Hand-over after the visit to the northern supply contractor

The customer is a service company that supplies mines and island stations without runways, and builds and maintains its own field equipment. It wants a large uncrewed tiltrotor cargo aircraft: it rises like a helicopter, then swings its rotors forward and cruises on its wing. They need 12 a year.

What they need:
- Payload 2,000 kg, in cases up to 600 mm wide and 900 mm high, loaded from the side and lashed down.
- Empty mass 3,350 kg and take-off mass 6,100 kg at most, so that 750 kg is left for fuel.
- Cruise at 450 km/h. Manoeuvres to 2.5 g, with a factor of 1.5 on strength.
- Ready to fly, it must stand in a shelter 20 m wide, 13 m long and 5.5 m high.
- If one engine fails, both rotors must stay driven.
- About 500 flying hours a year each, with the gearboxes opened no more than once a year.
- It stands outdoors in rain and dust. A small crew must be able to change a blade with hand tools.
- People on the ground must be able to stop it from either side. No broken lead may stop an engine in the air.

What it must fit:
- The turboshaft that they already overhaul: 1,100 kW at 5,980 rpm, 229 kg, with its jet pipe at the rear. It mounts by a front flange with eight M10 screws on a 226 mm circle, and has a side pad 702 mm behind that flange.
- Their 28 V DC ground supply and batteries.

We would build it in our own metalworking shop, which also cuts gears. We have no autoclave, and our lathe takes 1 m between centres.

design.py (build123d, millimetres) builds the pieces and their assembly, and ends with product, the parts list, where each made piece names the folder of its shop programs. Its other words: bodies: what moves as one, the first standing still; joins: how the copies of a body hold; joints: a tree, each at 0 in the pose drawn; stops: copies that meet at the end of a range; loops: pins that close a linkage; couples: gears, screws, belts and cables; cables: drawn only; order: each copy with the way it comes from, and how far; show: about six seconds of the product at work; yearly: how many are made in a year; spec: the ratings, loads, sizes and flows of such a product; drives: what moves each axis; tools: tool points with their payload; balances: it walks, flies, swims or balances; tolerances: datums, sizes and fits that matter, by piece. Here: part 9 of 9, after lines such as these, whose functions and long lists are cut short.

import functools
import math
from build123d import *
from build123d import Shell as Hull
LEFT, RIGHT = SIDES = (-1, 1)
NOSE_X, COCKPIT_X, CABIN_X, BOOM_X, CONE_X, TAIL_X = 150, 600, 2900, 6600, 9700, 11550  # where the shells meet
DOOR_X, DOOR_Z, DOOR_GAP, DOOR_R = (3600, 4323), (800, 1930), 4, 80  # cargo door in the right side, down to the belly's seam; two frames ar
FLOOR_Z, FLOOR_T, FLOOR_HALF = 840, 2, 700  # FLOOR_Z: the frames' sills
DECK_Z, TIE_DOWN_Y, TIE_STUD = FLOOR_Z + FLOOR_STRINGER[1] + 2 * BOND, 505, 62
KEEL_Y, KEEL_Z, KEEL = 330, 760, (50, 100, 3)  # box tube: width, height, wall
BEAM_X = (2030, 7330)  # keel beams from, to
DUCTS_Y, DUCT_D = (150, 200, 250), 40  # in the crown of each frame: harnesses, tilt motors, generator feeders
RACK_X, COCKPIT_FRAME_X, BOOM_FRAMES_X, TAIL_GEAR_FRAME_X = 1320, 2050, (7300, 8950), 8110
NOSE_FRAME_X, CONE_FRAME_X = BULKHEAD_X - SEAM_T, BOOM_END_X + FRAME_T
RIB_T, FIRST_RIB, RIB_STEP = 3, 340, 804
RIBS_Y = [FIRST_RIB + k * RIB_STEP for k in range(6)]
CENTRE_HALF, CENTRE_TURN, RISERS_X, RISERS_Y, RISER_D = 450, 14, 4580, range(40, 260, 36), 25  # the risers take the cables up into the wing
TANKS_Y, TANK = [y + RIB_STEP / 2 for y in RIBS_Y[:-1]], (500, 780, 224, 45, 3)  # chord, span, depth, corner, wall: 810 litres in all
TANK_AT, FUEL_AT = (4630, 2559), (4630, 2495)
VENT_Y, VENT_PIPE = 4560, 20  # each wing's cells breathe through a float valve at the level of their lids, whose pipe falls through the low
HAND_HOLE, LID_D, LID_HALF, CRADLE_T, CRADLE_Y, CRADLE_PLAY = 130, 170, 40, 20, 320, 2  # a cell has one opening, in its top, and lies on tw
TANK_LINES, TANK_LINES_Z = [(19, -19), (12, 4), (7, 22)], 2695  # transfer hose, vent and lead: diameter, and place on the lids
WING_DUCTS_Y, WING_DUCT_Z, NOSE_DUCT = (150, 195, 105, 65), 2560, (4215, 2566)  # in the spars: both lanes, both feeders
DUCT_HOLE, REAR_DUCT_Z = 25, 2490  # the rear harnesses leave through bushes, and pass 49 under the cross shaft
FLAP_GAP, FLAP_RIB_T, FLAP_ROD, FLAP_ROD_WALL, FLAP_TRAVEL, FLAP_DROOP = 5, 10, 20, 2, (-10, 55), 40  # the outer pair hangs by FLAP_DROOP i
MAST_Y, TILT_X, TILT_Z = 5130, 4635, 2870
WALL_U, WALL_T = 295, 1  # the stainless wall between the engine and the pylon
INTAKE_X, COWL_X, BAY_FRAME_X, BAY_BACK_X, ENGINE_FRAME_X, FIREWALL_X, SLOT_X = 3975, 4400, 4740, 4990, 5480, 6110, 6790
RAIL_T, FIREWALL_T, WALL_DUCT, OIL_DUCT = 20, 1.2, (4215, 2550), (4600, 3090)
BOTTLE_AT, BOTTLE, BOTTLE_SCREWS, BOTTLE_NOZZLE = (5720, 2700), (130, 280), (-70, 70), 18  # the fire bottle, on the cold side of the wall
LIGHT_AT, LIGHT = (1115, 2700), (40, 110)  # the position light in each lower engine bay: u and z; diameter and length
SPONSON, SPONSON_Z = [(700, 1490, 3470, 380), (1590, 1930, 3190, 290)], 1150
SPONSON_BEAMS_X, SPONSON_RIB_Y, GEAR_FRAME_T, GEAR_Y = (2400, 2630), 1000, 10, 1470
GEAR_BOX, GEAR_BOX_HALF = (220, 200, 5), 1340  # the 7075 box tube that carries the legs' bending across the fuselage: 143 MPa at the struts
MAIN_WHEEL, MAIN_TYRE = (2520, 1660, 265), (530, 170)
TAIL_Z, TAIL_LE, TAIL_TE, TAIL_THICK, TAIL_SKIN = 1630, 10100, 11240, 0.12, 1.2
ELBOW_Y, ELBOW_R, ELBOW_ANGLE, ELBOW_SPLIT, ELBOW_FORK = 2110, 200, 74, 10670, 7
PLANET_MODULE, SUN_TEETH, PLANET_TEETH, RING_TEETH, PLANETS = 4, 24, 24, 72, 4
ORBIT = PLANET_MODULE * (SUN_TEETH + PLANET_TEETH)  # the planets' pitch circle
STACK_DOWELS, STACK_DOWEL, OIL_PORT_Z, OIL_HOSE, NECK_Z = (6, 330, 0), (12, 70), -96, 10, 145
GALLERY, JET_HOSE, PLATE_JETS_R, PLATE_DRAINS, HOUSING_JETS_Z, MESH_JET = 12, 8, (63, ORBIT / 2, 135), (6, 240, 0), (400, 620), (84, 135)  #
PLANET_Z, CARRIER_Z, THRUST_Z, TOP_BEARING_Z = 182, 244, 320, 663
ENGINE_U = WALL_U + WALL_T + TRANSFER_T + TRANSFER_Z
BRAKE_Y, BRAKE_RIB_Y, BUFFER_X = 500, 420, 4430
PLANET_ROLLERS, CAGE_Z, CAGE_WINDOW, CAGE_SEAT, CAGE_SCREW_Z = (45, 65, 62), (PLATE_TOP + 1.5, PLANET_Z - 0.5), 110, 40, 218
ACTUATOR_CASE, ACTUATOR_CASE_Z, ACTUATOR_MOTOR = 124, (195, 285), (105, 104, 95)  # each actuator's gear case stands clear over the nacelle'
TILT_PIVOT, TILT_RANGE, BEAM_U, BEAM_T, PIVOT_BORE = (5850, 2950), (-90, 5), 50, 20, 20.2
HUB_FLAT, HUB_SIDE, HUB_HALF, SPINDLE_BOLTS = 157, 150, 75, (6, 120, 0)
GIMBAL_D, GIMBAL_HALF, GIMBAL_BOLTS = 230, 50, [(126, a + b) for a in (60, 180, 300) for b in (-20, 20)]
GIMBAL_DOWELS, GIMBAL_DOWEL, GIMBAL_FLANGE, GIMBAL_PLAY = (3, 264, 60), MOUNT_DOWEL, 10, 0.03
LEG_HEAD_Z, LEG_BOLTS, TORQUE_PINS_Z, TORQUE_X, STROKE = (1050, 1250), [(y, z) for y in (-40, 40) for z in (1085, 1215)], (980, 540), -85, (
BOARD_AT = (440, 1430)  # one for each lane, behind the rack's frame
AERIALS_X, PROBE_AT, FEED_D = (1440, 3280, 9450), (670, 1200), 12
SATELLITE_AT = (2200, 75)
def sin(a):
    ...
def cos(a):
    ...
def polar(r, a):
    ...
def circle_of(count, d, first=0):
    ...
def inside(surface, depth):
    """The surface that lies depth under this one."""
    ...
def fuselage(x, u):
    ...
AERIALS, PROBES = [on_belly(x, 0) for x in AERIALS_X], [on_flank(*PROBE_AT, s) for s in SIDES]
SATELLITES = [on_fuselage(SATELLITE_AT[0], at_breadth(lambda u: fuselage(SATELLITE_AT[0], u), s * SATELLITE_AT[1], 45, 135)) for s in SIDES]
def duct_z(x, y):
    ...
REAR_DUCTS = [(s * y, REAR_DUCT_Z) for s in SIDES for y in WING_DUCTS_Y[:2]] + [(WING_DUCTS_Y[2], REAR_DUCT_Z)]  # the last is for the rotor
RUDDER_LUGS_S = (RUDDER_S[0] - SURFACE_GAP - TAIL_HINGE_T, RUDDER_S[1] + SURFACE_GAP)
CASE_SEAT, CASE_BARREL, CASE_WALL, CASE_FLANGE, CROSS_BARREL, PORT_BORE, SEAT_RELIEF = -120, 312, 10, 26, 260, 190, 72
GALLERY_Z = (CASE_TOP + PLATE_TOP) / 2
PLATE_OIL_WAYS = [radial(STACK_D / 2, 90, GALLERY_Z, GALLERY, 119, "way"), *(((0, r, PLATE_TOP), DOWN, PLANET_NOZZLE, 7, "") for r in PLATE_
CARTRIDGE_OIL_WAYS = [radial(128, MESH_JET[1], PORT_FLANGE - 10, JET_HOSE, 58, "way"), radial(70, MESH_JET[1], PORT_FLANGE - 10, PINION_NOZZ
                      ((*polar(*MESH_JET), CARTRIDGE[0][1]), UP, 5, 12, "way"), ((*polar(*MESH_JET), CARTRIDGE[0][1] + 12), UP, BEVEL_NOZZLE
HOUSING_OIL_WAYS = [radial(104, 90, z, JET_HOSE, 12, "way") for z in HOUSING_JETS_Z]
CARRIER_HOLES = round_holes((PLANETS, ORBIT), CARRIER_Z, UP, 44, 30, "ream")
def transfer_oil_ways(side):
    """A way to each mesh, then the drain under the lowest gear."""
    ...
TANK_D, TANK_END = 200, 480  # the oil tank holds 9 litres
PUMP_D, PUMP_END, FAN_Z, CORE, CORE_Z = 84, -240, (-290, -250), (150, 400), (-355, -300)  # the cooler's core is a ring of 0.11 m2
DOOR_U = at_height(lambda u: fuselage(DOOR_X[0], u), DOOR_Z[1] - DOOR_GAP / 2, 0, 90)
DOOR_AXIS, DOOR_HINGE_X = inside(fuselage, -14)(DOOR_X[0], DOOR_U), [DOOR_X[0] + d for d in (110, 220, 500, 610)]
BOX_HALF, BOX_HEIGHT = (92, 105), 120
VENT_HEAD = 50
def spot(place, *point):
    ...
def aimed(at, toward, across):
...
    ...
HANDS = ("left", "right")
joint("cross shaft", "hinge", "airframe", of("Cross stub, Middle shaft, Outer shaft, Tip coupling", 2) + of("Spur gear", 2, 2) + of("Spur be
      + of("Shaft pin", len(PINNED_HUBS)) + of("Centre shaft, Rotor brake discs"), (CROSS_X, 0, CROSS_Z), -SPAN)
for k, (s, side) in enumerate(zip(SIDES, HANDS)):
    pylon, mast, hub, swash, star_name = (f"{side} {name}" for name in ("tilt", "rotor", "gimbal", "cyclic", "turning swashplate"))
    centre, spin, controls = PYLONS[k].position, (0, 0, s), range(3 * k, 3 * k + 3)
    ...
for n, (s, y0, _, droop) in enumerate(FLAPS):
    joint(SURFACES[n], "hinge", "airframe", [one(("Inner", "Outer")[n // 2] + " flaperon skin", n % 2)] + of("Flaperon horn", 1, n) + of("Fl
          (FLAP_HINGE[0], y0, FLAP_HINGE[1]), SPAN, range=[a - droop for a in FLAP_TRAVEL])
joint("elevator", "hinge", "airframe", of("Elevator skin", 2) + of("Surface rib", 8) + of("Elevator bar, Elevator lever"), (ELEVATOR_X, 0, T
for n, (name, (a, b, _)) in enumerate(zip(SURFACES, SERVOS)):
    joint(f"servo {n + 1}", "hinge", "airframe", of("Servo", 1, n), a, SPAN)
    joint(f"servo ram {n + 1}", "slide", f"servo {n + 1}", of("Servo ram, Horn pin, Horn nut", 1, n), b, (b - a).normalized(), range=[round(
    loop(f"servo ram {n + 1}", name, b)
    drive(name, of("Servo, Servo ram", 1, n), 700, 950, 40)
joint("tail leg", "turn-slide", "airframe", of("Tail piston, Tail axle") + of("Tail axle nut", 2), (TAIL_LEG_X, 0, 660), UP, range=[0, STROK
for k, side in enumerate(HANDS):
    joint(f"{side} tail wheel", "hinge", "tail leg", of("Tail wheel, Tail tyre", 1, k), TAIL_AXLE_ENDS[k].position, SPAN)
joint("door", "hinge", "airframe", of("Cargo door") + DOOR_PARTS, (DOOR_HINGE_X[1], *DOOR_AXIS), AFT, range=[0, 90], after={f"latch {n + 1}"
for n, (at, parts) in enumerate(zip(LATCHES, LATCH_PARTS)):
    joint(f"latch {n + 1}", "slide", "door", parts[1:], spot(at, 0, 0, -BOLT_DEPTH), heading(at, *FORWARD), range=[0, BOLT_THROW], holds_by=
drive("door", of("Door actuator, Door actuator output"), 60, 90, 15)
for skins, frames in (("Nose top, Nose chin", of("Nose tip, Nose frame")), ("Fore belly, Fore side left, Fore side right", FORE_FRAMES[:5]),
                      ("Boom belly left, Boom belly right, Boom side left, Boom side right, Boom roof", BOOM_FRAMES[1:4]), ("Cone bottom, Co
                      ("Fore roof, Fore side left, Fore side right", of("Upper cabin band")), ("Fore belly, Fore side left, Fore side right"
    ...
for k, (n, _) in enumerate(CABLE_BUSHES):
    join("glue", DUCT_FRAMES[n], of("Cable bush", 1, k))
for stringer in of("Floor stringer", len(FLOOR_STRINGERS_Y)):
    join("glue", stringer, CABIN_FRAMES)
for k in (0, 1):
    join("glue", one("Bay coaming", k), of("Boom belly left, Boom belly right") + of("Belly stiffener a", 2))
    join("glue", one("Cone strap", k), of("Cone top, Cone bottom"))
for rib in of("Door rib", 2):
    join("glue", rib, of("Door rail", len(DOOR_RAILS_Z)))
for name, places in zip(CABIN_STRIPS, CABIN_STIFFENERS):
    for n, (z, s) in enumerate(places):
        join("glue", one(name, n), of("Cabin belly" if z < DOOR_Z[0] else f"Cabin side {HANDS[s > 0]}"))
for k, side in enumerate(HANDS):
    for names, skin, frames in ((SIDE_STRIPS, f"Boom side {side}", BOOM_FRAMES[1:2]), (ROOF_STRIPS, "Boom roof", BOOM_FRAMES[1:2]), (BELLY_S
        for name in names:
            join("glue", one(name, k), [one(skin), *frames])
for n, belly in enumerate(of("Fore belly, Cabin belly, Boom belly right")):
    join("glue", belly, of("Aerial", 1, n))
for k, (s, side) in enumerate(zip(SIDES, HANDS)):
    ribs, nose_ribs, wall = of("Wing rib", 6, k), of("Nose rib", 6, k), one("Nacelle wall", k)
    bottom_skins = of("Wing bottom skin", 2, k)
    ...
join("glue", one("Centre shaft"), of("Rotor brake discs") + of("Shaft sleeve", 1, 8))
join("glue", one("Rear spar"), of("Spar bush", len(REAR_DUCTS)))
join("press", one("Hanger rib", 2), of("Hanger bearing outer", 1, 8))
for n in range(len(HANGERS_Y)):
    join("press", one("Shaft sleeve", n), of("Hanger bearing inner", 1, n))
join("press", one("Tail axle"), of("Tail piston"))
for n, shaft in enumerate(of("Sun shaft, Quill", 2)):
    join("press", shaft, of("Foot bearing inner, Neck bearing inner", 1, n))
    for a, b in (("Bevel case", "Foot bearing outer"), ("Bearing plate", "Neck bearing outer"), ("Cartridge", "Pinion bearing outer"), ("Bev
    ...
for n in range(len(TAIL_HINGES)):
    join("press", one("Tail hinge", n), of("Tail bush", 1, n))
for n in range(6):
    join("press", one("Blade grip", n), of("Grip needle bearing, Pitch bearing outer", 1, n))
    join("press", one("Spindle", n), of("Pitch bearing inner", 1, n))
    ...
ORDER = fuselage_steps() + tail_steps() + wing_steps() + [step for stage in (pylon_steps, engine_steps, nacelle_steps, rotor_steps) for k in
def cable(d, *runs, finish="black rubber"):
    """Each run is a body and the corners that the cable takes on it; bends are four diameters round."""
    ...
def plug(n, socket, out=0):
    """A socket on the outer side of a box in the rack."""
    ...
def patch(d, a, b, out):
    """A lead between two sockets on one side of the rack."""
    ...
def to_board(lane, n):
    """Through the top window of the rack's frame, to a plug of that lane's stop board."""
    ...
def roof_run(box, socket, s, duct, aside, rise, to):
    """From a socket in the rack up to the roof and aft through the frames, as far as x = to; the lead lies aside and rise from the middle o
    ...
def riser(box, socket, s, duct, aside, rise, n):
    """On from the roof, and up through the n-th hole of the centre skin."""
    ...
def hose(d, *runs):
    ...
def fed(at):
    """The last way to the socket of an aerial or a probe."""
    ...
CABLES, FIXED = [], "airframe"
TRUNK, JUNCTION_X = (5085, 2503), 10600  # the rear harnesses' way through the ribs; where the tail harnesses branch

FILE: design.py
for k, (s, side) in enumerate(zip(SIDES, HANDS)):
    u = lambda out: s * (MAST_Y + out)
    (duct_x, nose_z), (wall_x, wall_z), lug_z = NOSE_DUCT, WALL_DUCT, WING_DUCT_Z
    wing_run = lambda dx, dz: [(duct_x + dx, y, z + dz) for y, z in ((s * FIRST_RIB, nose_z), (u(-280), nose_z), (u(-140), 2505), (u(110), 2505), (u(240), wall_z), (u(400), wall_z))]  # under the pylon's swing

    # Rack
    CABLES += [cable(10, (FIXED, spot(RACK[n], x, 0, 154), spot(RACK[n], x, 0, 168), spot(RACK[n], x, s * (BOX_HALF[1] + 12 + out), 168), plug(4 + k, pole, out), plug(4 + k, pole)))
               for n in (k, 2 + k) for pole, x in enumerate((-45, 45)) for out in [54 + 12 * n + x / 7.5]]
    CABLES += [patch(16, (4 + k, 2 + pole), (10 + k, 3 - pole), 110 - 45 * pole) for pole in (0, 1)]
    CABLES += [patch(7, (4 + k, 4), (n, 0), 40 + 2 * n) for n in (6, 7, 12, 13, 14, 15, 16, 17) if n % 2 == k]
    CABLES += [patch(7, (6 + k, 1), (10 + k, 0), 35), patch(10, (4 + k, 5), (8 + k, 4), 150), patch(7, (6 + k, 1), (8 + k, 5), 50)]
    for lane, x in enumerate((904, 916)):
        CABLES.append(cable(5, (FIXED, spot(STOP_BUTTONS[k], 0, 0, -30), spot(STOP_BUTTONS[k], 0, 0, -70), (x, s * 172, 1285), (x, s * 275, 1285), (x, s * 275, BOARD_AT[1] + 70), *to_board(lane, k))))
    for n in (2, 3):
        CABLES.append(cable(5, (FIXED, plug(4 + k, 5), plug(4 + k, 5, 64 + 7 * n), plug(4 + k, 5, 64 + 7 * n) + Vector(0, 0, 482), *to_board(k, n))))
    CABLES.append(cable(6, (FIXED, plug(14 + k, 1), plug(14 + k, 1, 45), (1200, s * 280, 1560), (RACK_X + 60, s * 240, 1600), (COCKPIT_FRAME_X - 120, s * SATELLITE_AT[1], 2000), spot(SATELLITES[k], 0, 0, -200), *fed(SATELLITES[k]))))
    CABLES.append(cable(8, (FIXED, plug(14 + k, 1), plug(14 + k, 1, 90), (800, s * 340, 1260), *fed(PROBES[k]))))

    # Wing: both lanes to this side, then the feeders
    motors = aimed(TILT_PIVOTS[k], TILT_LUGS[k], SPAN)
    for lane, way in enumerate(SIDES):
        y, dx, near = s * WING_DUCTS_Y[lane], 8.5 * way, lane == k
        CABLES.append(cable(13, (FIXED, *riser(10 + lane, 4 + k, way, 0, 7.5 * s * way, -7, 2 + near), (4440 - 20 * lane, y, lug_z), (duct_x + 6, y, lug_z), *wing_run(6, 9 * way),
                                 (wall_x + 6, u(ENGINE_U), wall_z + 9 * way), (4500, u(ENGINE_U), 2590 + 9 * way), spot(ENGINES[k], -280 + 9 * way, 0, 600))))
        socket = spot(motors, 106 + 16 * way, -s * 92, 110)
        CABLES.append(cable(15, (FIXED, *riser(10 + lane, 6 + k, way, 1, 8 * s * way, 0, 4 + near), (4680 + 20 * lane, y, REAR_DUCT_Z + 20), (4820, y, REAR_DUCT_Z), (TRUNK[0] - dx, y, REAR_DUCT_Z), (TRUNK[0] - dx, s * 350, TRUNK[1]),
                                 (TRUNK[0] - dx, u(-140 - dx), TRUNK[1]), (5400, u(-140 - dx), 2680), (TILT_PIVOT[0], u(-150 - dx), TILT_PIVOT[1] - 60)), (f"{side} tilt actuator", socket - SPAN * s * 50, socket)))
    for way, y, n in zip((1, -1), WING_DUCTS_Y[2:], (1, 0)):
        generator = spot(ENGINES[k], 285, 20 * way, 360)
        CABLES.append(cable(16, (FIXED, *riser(4 + k, 6 + n, s, 2, 0, 8.5 * way, n), (4480, s * y, lug_z), (duct_x - 16, s * y, lug_z), *wing_run(-16, 10 * way)[:-1], (wall_x - 16, u(400 - 12 * way), wall_z + 10 * way),
                                 (wall_x - 16, u(400 - 12 * way), generator.Z), (4700, u(400 - 12 * way), generator.Z), generator - Vector(120, 0, 0), generator)))
    CABLES.append(cable(7, (FIXED, (4500, u(ENGINE_U), 2590), (FUEL_AT[0] + 30, u(350), 2600), (FUEL_AT[0] + 30, u(350), FUEL_AT[1] + 55))))
    CABLES.append(cable(8, (FIXED, (wall_x + 6, u(ENGINE_U), wall_z + 9), (TILT_X - TANK_END - 50, u(ENGINE_U), TILT_Z - 170), spot(FAR_PORTS[2 + k], 0, 0, TANK_END + 50), spot(FAR_PORTS[2 + k], 0, 0, TANK_END))))
    CABLES.append(cable(4, (FIXED, (4500, u(ENGINE_U), 2590), (4560, u(950), 2560), (BAY_FRAME_X - 20, u(950), 2560), *((BAY_FRAME_X - 20, u(LIGHT_AT[0] - LIGHT[0] / 2 - reach), LIGHT_AT[1]) for reach in (40, 0)))))
    CABLES.append(cable(8, (FIXED, (duct_x, u(-280), nose_z), (duct_x, u(-280), 2800), (TILT_X - 150, u(-400), TILT_Z - 40), spot(FAR_PORTS[k], 0, 0, 400), spot(FAR_PORTS[k], 0, 0, 345))))
    CABLES.append(cable(5, (FIXED, (5400, u(-140), 2680), (5400, u(WALL_U - 77), 2680), *(spot(BOTTLES[k], -BOTTLE[1] / 2 - reach, -BOTTLE[0] / 2 - 12, 0) for reach in (40, 0)))))
    for n, at in enumerate(ACTUATORS[3 * k:3 * k + 3]):
        motor, first = (PYLONS[k].inverse() * at * Pos(ACTUATOR_MOTOR[0], 0, ACTUATOR_CASE_Z[1] + 50)).position, -90 * s
        azimuth = math.degrees(math.atan2(motor.Y, motor.X))
        inlet = [spot(PYLONS[k], *polar(math.hypot(motor.X, motor.Y) - ACTUATOR_MOTOR[1] / 2 - reach, azimuth), motor.Z) for reach in (35, 0)]
        round_housing = [spot(PYLONS[k], *polar(140, first + ((azimuth - first + 180) % 360 - 180) * t), 630 + 9 * n) for t in (0, 0.33, 0.66)]
        CABLES.append(cable(10, (FIXED, (duct_x, u(-285), 2800), (TILT_X - 60, u(-390), TILT_Z + 30 + 11 * n)), (f"{side} tilt", spot(PYLONS[k], 11 * n, -s * 330, 200), spot(PYLONS[k], 11 * n, -s * 210, 380), *round_housing),
                            (f"swash actuator {3 * k + n + 1}", *inlet)))
    for n in (k, 2 + k):
        at, y = aimed(*SERVOS[n][:2], SPAN), SERVOS[n][0].Y + s * 90
        CABLES.append(cable(7, (FIXED, (TRUNK[0], y, TRUNK[1]), (5150, y, TRUNK[1] - 10), (5150, y, 2400), (5020, y, 2300)), (f"servo {n + 1}", spot(at, 80, 0, 100), spot(at, 28, 0, 100))))

    # Tail: this side's lane to the elevator and to both rudders
    junction = (JUNCTION_X, s * 110, 1490)
    CABLES.append(cable(9, (FIXED, *roof_run(10 + k, 1, s, 0, 0, 11.5, CONE_FRAME_X + 30), (9900, s * DUCTS_Y[0], duct_z(CONE_X, DUCTS_Y[0]) - 40), (10350, s * 110, 1490), junction)))
    at = aimed(*SERVOS[4][:2], SPAN)
    CABLES.append(cable(6, (FIXED, junction, (JUNCTION_X + 40, s * 110, 1590)), ("servo 5", spot(at, -75, s * 8, 100), spot(at, -28, s * 8, 100))))
    for j, way in enumerate(SIDES):
        x = 10720 + 8 * s
        bend = [(x, way * (ELBOW_Y + ELBOW_R * sin(a)), TAIL_Z + ELBOW_R * (1 - cos(a))) for a in (0, 25, 50)]
        CABLES.append(cable(6, (FIXED, junction, (x, s * 110, TAIL_Z), (x, way * 200, TAIL_Z), *bend, spot(FINS[j], 45 - 6 * s, 10770, 0), spot(FINS[j], 45 - 6 * s, 10920, 0),
                                *(spot(RUDDERS[j], 10 * s - 40, 0, RUDDER_LUGS_S[0] - reach) for reach in (135, 100)))))

    # Wheel brake
    x, over_beam = MAIN_WHEEL[0], SPONSON_Z + GEAR_BOX[1] / 2 + 6
    CABLES.append(cable(6, (FIXED, *roof_run(8 + k, 0, s, 0, 11.5, 6.5, x), (x, s * 640, 1850), (x, s * 700, over_beam), (x, s * 1375, over_beam), (x + 70, s * 1380, 980), (x + 85, s * GEAR_Y, 760), (x + 170, s * GEAR_Y, 560)),
                        (f"{side} leg", (x + 130, s * (GEAR_Y + 88), 400), (x + 71, s * (GEAR_Y + 88), MAIN_WHEEL[2] + 71))))

    CABLES.append(cable(4, (FIXED, *to_board(k, 4)[:1:-1], (RACK_X + 200, s * 330, 1500), (COCKPIT_FRAME_X - 60, s * 600, 1400), (x - 20, s * 660, over_beam + 60), (x - 20, s * 700, over_beam), (x - 20, s * (GEAR_Y - 70), over_beam),
                            (x - 20, s * (GEAR_Y - 60), LEG_HEAD_Z[1] - 20))))

    # Fuel
    lid = lambda n, y, way: (TANK_AT[0] + TANK_LINES[n][1], s * (y + way * LID_HALF), TANK_LINES_Z)
    CABLES += [(hose if n < 2 else cable)(d, (FIXED, lid(n, a, 1), lid(n, b, -1))) for n, (d, _) in enumerate(TANK_LINES) for a, b in zip(TANKS_Y, TANKS_Y[1:])]
    CABLES.append(cable(TANK_LINES[2][0], (FIXED, *riser(8 + k, 6, s, 1, 0, -12.5, 6), lid(2, RISERS_Y[6], 0), lid(2, TANKS_Y[0], -1))))
    round_vent = [(TANK_AT[0] - 80, s * (VENT_Y + dy), z) for dy, z in ((-70, 2600), (100, FUEL_AT[1]))]
    CABLES.append(hose(TANK_LINES[0][0], (FIXED, lid(0, TANKS_Y[-1], 1), lid(0, RIBS_Y[-1] + 60, 0), *round_vent, (FUEL_AT[0], u(-360), FUEL_AT[1]), FUEL_UNITS[k].position)))
    CABLES.append(hose(TANK_LINES[1][0], (FIXED, lid(1, TANKS_Y[-1], 1), lid(1, VENT_Y - VENT_HEAD / 2, 0))))
    CABLES.append(hose(19, (FIXED, spot(FUEL_UNITS[k], 30, 170, 0), spot(FUEL_UNITS[k], 30, 312, 0), (4900, u(ENGINE_U + 50), 2590), spot(ENGINES[k], -280, -s * 50, 600))))

    # Oil: the scavenge hoses, then the feeds
    port = lambda box, r, y=0: spot(box, r, y, OIL_PORT_Z)
    pump = lambda r, y, x=230: Vector(TILT_X - x, u(ENGINE_U + y), TILT_Z + r)
    jet = lambda at, hole, reach: [spot(at, *(Vector(hole[0]) - Vector(hole[1]) * out)) for out in (reach, -3)]
    for way in (-1, 1):
        wall, inner, up, out = (OIL_DUCT[0] - 14 * way, OIL_DUCT[1] - 6), way * (CASE_BARREL / 2 - CASE_WALL), -s * way, 229 - 7 * way
        under = [spot(PYLONS[k], 0, s * out, -190), port(PYLONS[k], 165, s * out)] * (way < 0)  # both hoses rise behind the trunnion, so that the tilt into cruise slackens them
        CABLES.append(hose(OIL_HOSE, (f"{side} tilt", port(PYLONS[k], inner), port(PYLONS[k], way * 192), port(PYLONS[k], way * 165, s * 100), port(PYLONS[k], way * 165, s * out), *under),
                           (FIXED, (TILT_X + 235, u(out), TILT_Z + 90), (wall[0] + 60, u(out), wall[1] + 10), (wall[0], u(260), wall[1]), (wall[0], u(430), wall[1]), pump(190, -15 * way - 15), pump(95, -15 * way - 15))))
        CABLES.append(hose(OIL_HOSE, (FIXED, port(BOXES[2 + k], inner), port(BOXES[2 + k], way * 215), pump(215 * up, 30), pump(95 * up, 30))))
    *sprays, drain = transfer_oil_ways(s)
    mouth = jet(TRANSFERS[k], drain, 32)
    CABLES.append(hose(GALLERY, (FIXED, pump(-100, 0, 310), pump(-190, 0, 310), pump(-410, 0, 160), (4800, u(ENGINE_U), 2460), mouth[0] + SPAN * s * 70, *mouth)))
    tee, wall = spot(PYLONS[k], 0, s * 222, GALLERY_Z), (OIL_DUCT[0], OIL_DUCT[1] + 14)
    CABLES.append(hose(GALLERY, (FIXED, pump(99, -14, 310), pump(240, -14, 310), (wall[0], u(450), wall[1]), (wall[0], u(240), wall[1]), (TILT_X - 160, u(236), TILT_Z + 160)),
                       (f"{side} tilt", tee + Vector(-60, 0, 0), *jet(BOXES[k], PLATE_OIL_WAYS[0], 44))))
    CABLES += [hose(JET_HOSE, (f"{side} tilt", tee, tee + Vector(0, 0, hole[0][2] - GALLERY_Z), jet(BOXES[k], hole, 0)[1] - SPAN * s * 6)) for hole in HOUSING_OIL_WAYS]
    CABLES.append(hose(JET_HOSE, (f"{side} tilt", tee, *jet(PINIONS[k], CARTRIDGE_OIL_WAYS[0], 40))))
    tee = Vector(TILT_X + 222, u(ENGINE_U - GALLERY_Z + 10), TILT_Z + 190)
    CABLES.append(hose(GALLERY, (FIXED, pump(99, 14, 310), pump(255, 14, 310), (TILT_X + 40, u(ENGINE_U - 100), TILT_Z + 245), tee)))
    for rise in (-33, -11, 11, 33):  # suction, pressure through the cooler, and scavenge in and out
        x, reach = 300 + 2 * rise, math.sqrt((PUMP_D / 2) ** 2 - rise ** 2) + 2
        CABLES.append(hose(16, (FIXED, pump(rise, 195, reach), pump(rise, 195, x), pump(rise, math.sqrt((TANK_D / 2) ** 2 - rise ** 2), x))))
    CABLES += [hose(GALLERY, (FIXED, tee, *jet(TRANSFERS[k], hole, 60))) for hole in sprays]
    mouth = jet(PINIONS[2 + k], CARTRIDGE_OIL_WAYS[0], 60)
    CABLES.append(hose(JET_HOSE, (FIXED, tee, (mouth[0].X, mouth[0].Y, tee.Z), *mouth)))

under_floor = lambda box, y: [plug(box, 1), plug(box, 1, 130), plug(box, 1, 130) - Vector(-250, 0, 560), (RACK_X - 60, y, 790), (RACK_X + 60, y, 790)]
keel_run = lambda y, to: [(x, y, KEEL_Z - 15) for x in (COCKPIT_FRAME_X - 100, to)]
CABLES += [cable(6, (FIXED, *under_floor(12, -20), *fed(AERIALS[0]))), cable(6, (FIXED, *under_floor(16, -8), *keel_run(-8, AERIALS_X[1] - 30), *fed(AERIALS[1]))),
           cable(8, (FIXED, *under_floor(13, 12), *keel_run(12, BEAM_X[1] + 60), (TAIL_GEAR_FRAME_X - 100, 210, 960), (TAIL_GEAR_FRAME_X + 100, 210, 960), (BOOM_FRAMES_X[1], 180, 1150), *fed(AERIALS[2]))),
           patch(7, (17, 1), (11, 0), 60),
           *(cable(16, (FIXED, plug(4, 2 + pole), out[0], *((RACK_X + 90 + 20 * pole, at.Y, at.Z) for at in out), out[1], plug(5, 2 + pole))) for pole in (0, 1) for out in [[plug(n, 2 + pole, 130 + 20 * pole) for n in (4, 5)]]),
           cable(6, (FIXED, *riser(9, 3, RIGHT, 1, 0, 12.5, 6), (4700, WING_DUCTS_Y[2], REAR_DUCT_Z + 50), (4820, *REAR_DUCTS[-1]), (TRUNK[0] + 28, *REAR_DUCTS[-1]), (TRUNK[0] + 28, 300, TRUNK[1] + 13), (TRUNK[0], 360, TRUNK[1] + 13), (TRUNK[0], BRAKE_Y, TRUNK[1] + 13), spot(BRAKE, *polar(70, -50), 0))),
           cable(3, (FIXED, *roof_run(9, 2, RIGHT, 0, -11.5, 6.5, DOOR_HINGE_X[0] - 8), (DOOR_HINGE_X[0] - 8, *inside(fuselage, 60)(DOOR_X[0], DOOR_U)), (DOOR_HINGE_X[0] - 8, *DOOR_AXIS), (DOOR_HINGE_X[0], *DOOR_AXIS))),
           *(hose(d, (FIXED, *((TANK_AT[0] + x, s * (TANKS_Y[0] - LID_HALF), TANK_LINES_Z) for s in SIDES))) for d, x in TANK_LINES[:2])]


SHOW = [{"move": {"left rotor": 180, **both("tilt", 0), **both("collective", -25)}, "seconds": 1.2, "steady": True},
        {"move": {"left rotor": 540, **both("tilt", TILT_RANGE[0] + 1), **both("collective", -150), **both("outer flaperon", -FLAP_DROOP)}, "seconds": 2.6, "steady": True},
        {"move": {"left rotor": 720, **both("tilt", TILT_RANGE[0] + 1), "elevator": -15, **both("rudder", 15), "left inner flaperon": 20, "right inner flaperon": -8}, "seconds": 1.2, "steady": True},
        {"move": {"left rotor": 900, **both("tilt", -45), **both("collective", -80), "elevator": 0, **both("rudder", 0), **both("inner flaperon", 20)}, "seconds": 1.2, "steady": True}]

# The planet pins stand in both cheeks, so the boring head places their seats in each to 0.02, from the bore that the piece is clocked on
TOLERANCES = {name: {"general": "ISO 2768-mK", "datums": [[*polar(125, 45), CARRIER_Z], [0, bore / 2, z]], "features": [{"at": [x, y, z], "d": d, "size": "H7", "position": 0.02} for x, y in circle_of(PLANETS, ORBIT)]}
              for name, bore, d, z in (("Planet carrier", 116, CARRIER_HOLES[0][2], 255), ("Planet cage", 136, CAGE_SEAT, sum(CAGE_Z) / 2))}
# The dowels across these flanges have no room to spare, so their holes are reamed through both pieces at assembly
TOLERANCES["together"] = [["Bevel case", "Bearing plate"], ["Bearing plate", "Ring gear"], ["Ring gear", "Mast housing"], ["Transfer cover", "Engine rib"],
                          *([f"Transfer case {side}", other] for side in HANDS for other in ("Bearing plate", "Transfer cover")),
                          *([f"{spar} spar {side}", rib] for side in HANDS for spar, rib in (("Front", "Pylon rib"), ("Rear", "Pylon rib"), ("Rear", "Engine rib")))]
# The gimbal is bought with its dowel holes placed as closely as the hub's
TOLERANCES.update({name: {"datums": [[*polar(HUB_SIDE - 10, 15), HUB_HALF], [0, GIMBAL_D / 2, 0]],
                          "features": [{"at": [x, y, HUB_HALF + way * GIMBAL_FLANGE / 2], "d": d, "size": "H7", "position": 0.03} for x, y in circle_of(*GIMBAL_DOWELS)]}
                   for name, way, d in (("Hub", -1, GIMBAL_DOWEL[0]), ("Gimbal shell", 1, GIMBAL_DOWEL[0] + GIMBAL_PLAY))})

product = {"name": "Uncrewed tiltrotor", "yearly": 12, "pieces": PIECES, "bodies": BODIES, "joins": JOINS, "joints": JOINTS, "stops": STOPS, "loops": LOOPS, "couples": COUPLES, "drives": DRIVES,
           "tools": [{"on": "Cargo floor-1", "at": [TILT_X, 0, DECK_Z + FLOOR_T], "payload_kg": 2000}], "balances": True, "cables": CABLES, "order": ORDER, "show": SHOW,
           "tolerances": TOLERANCES,
           "spec": {"grams": 3350000, "volts": 28}}
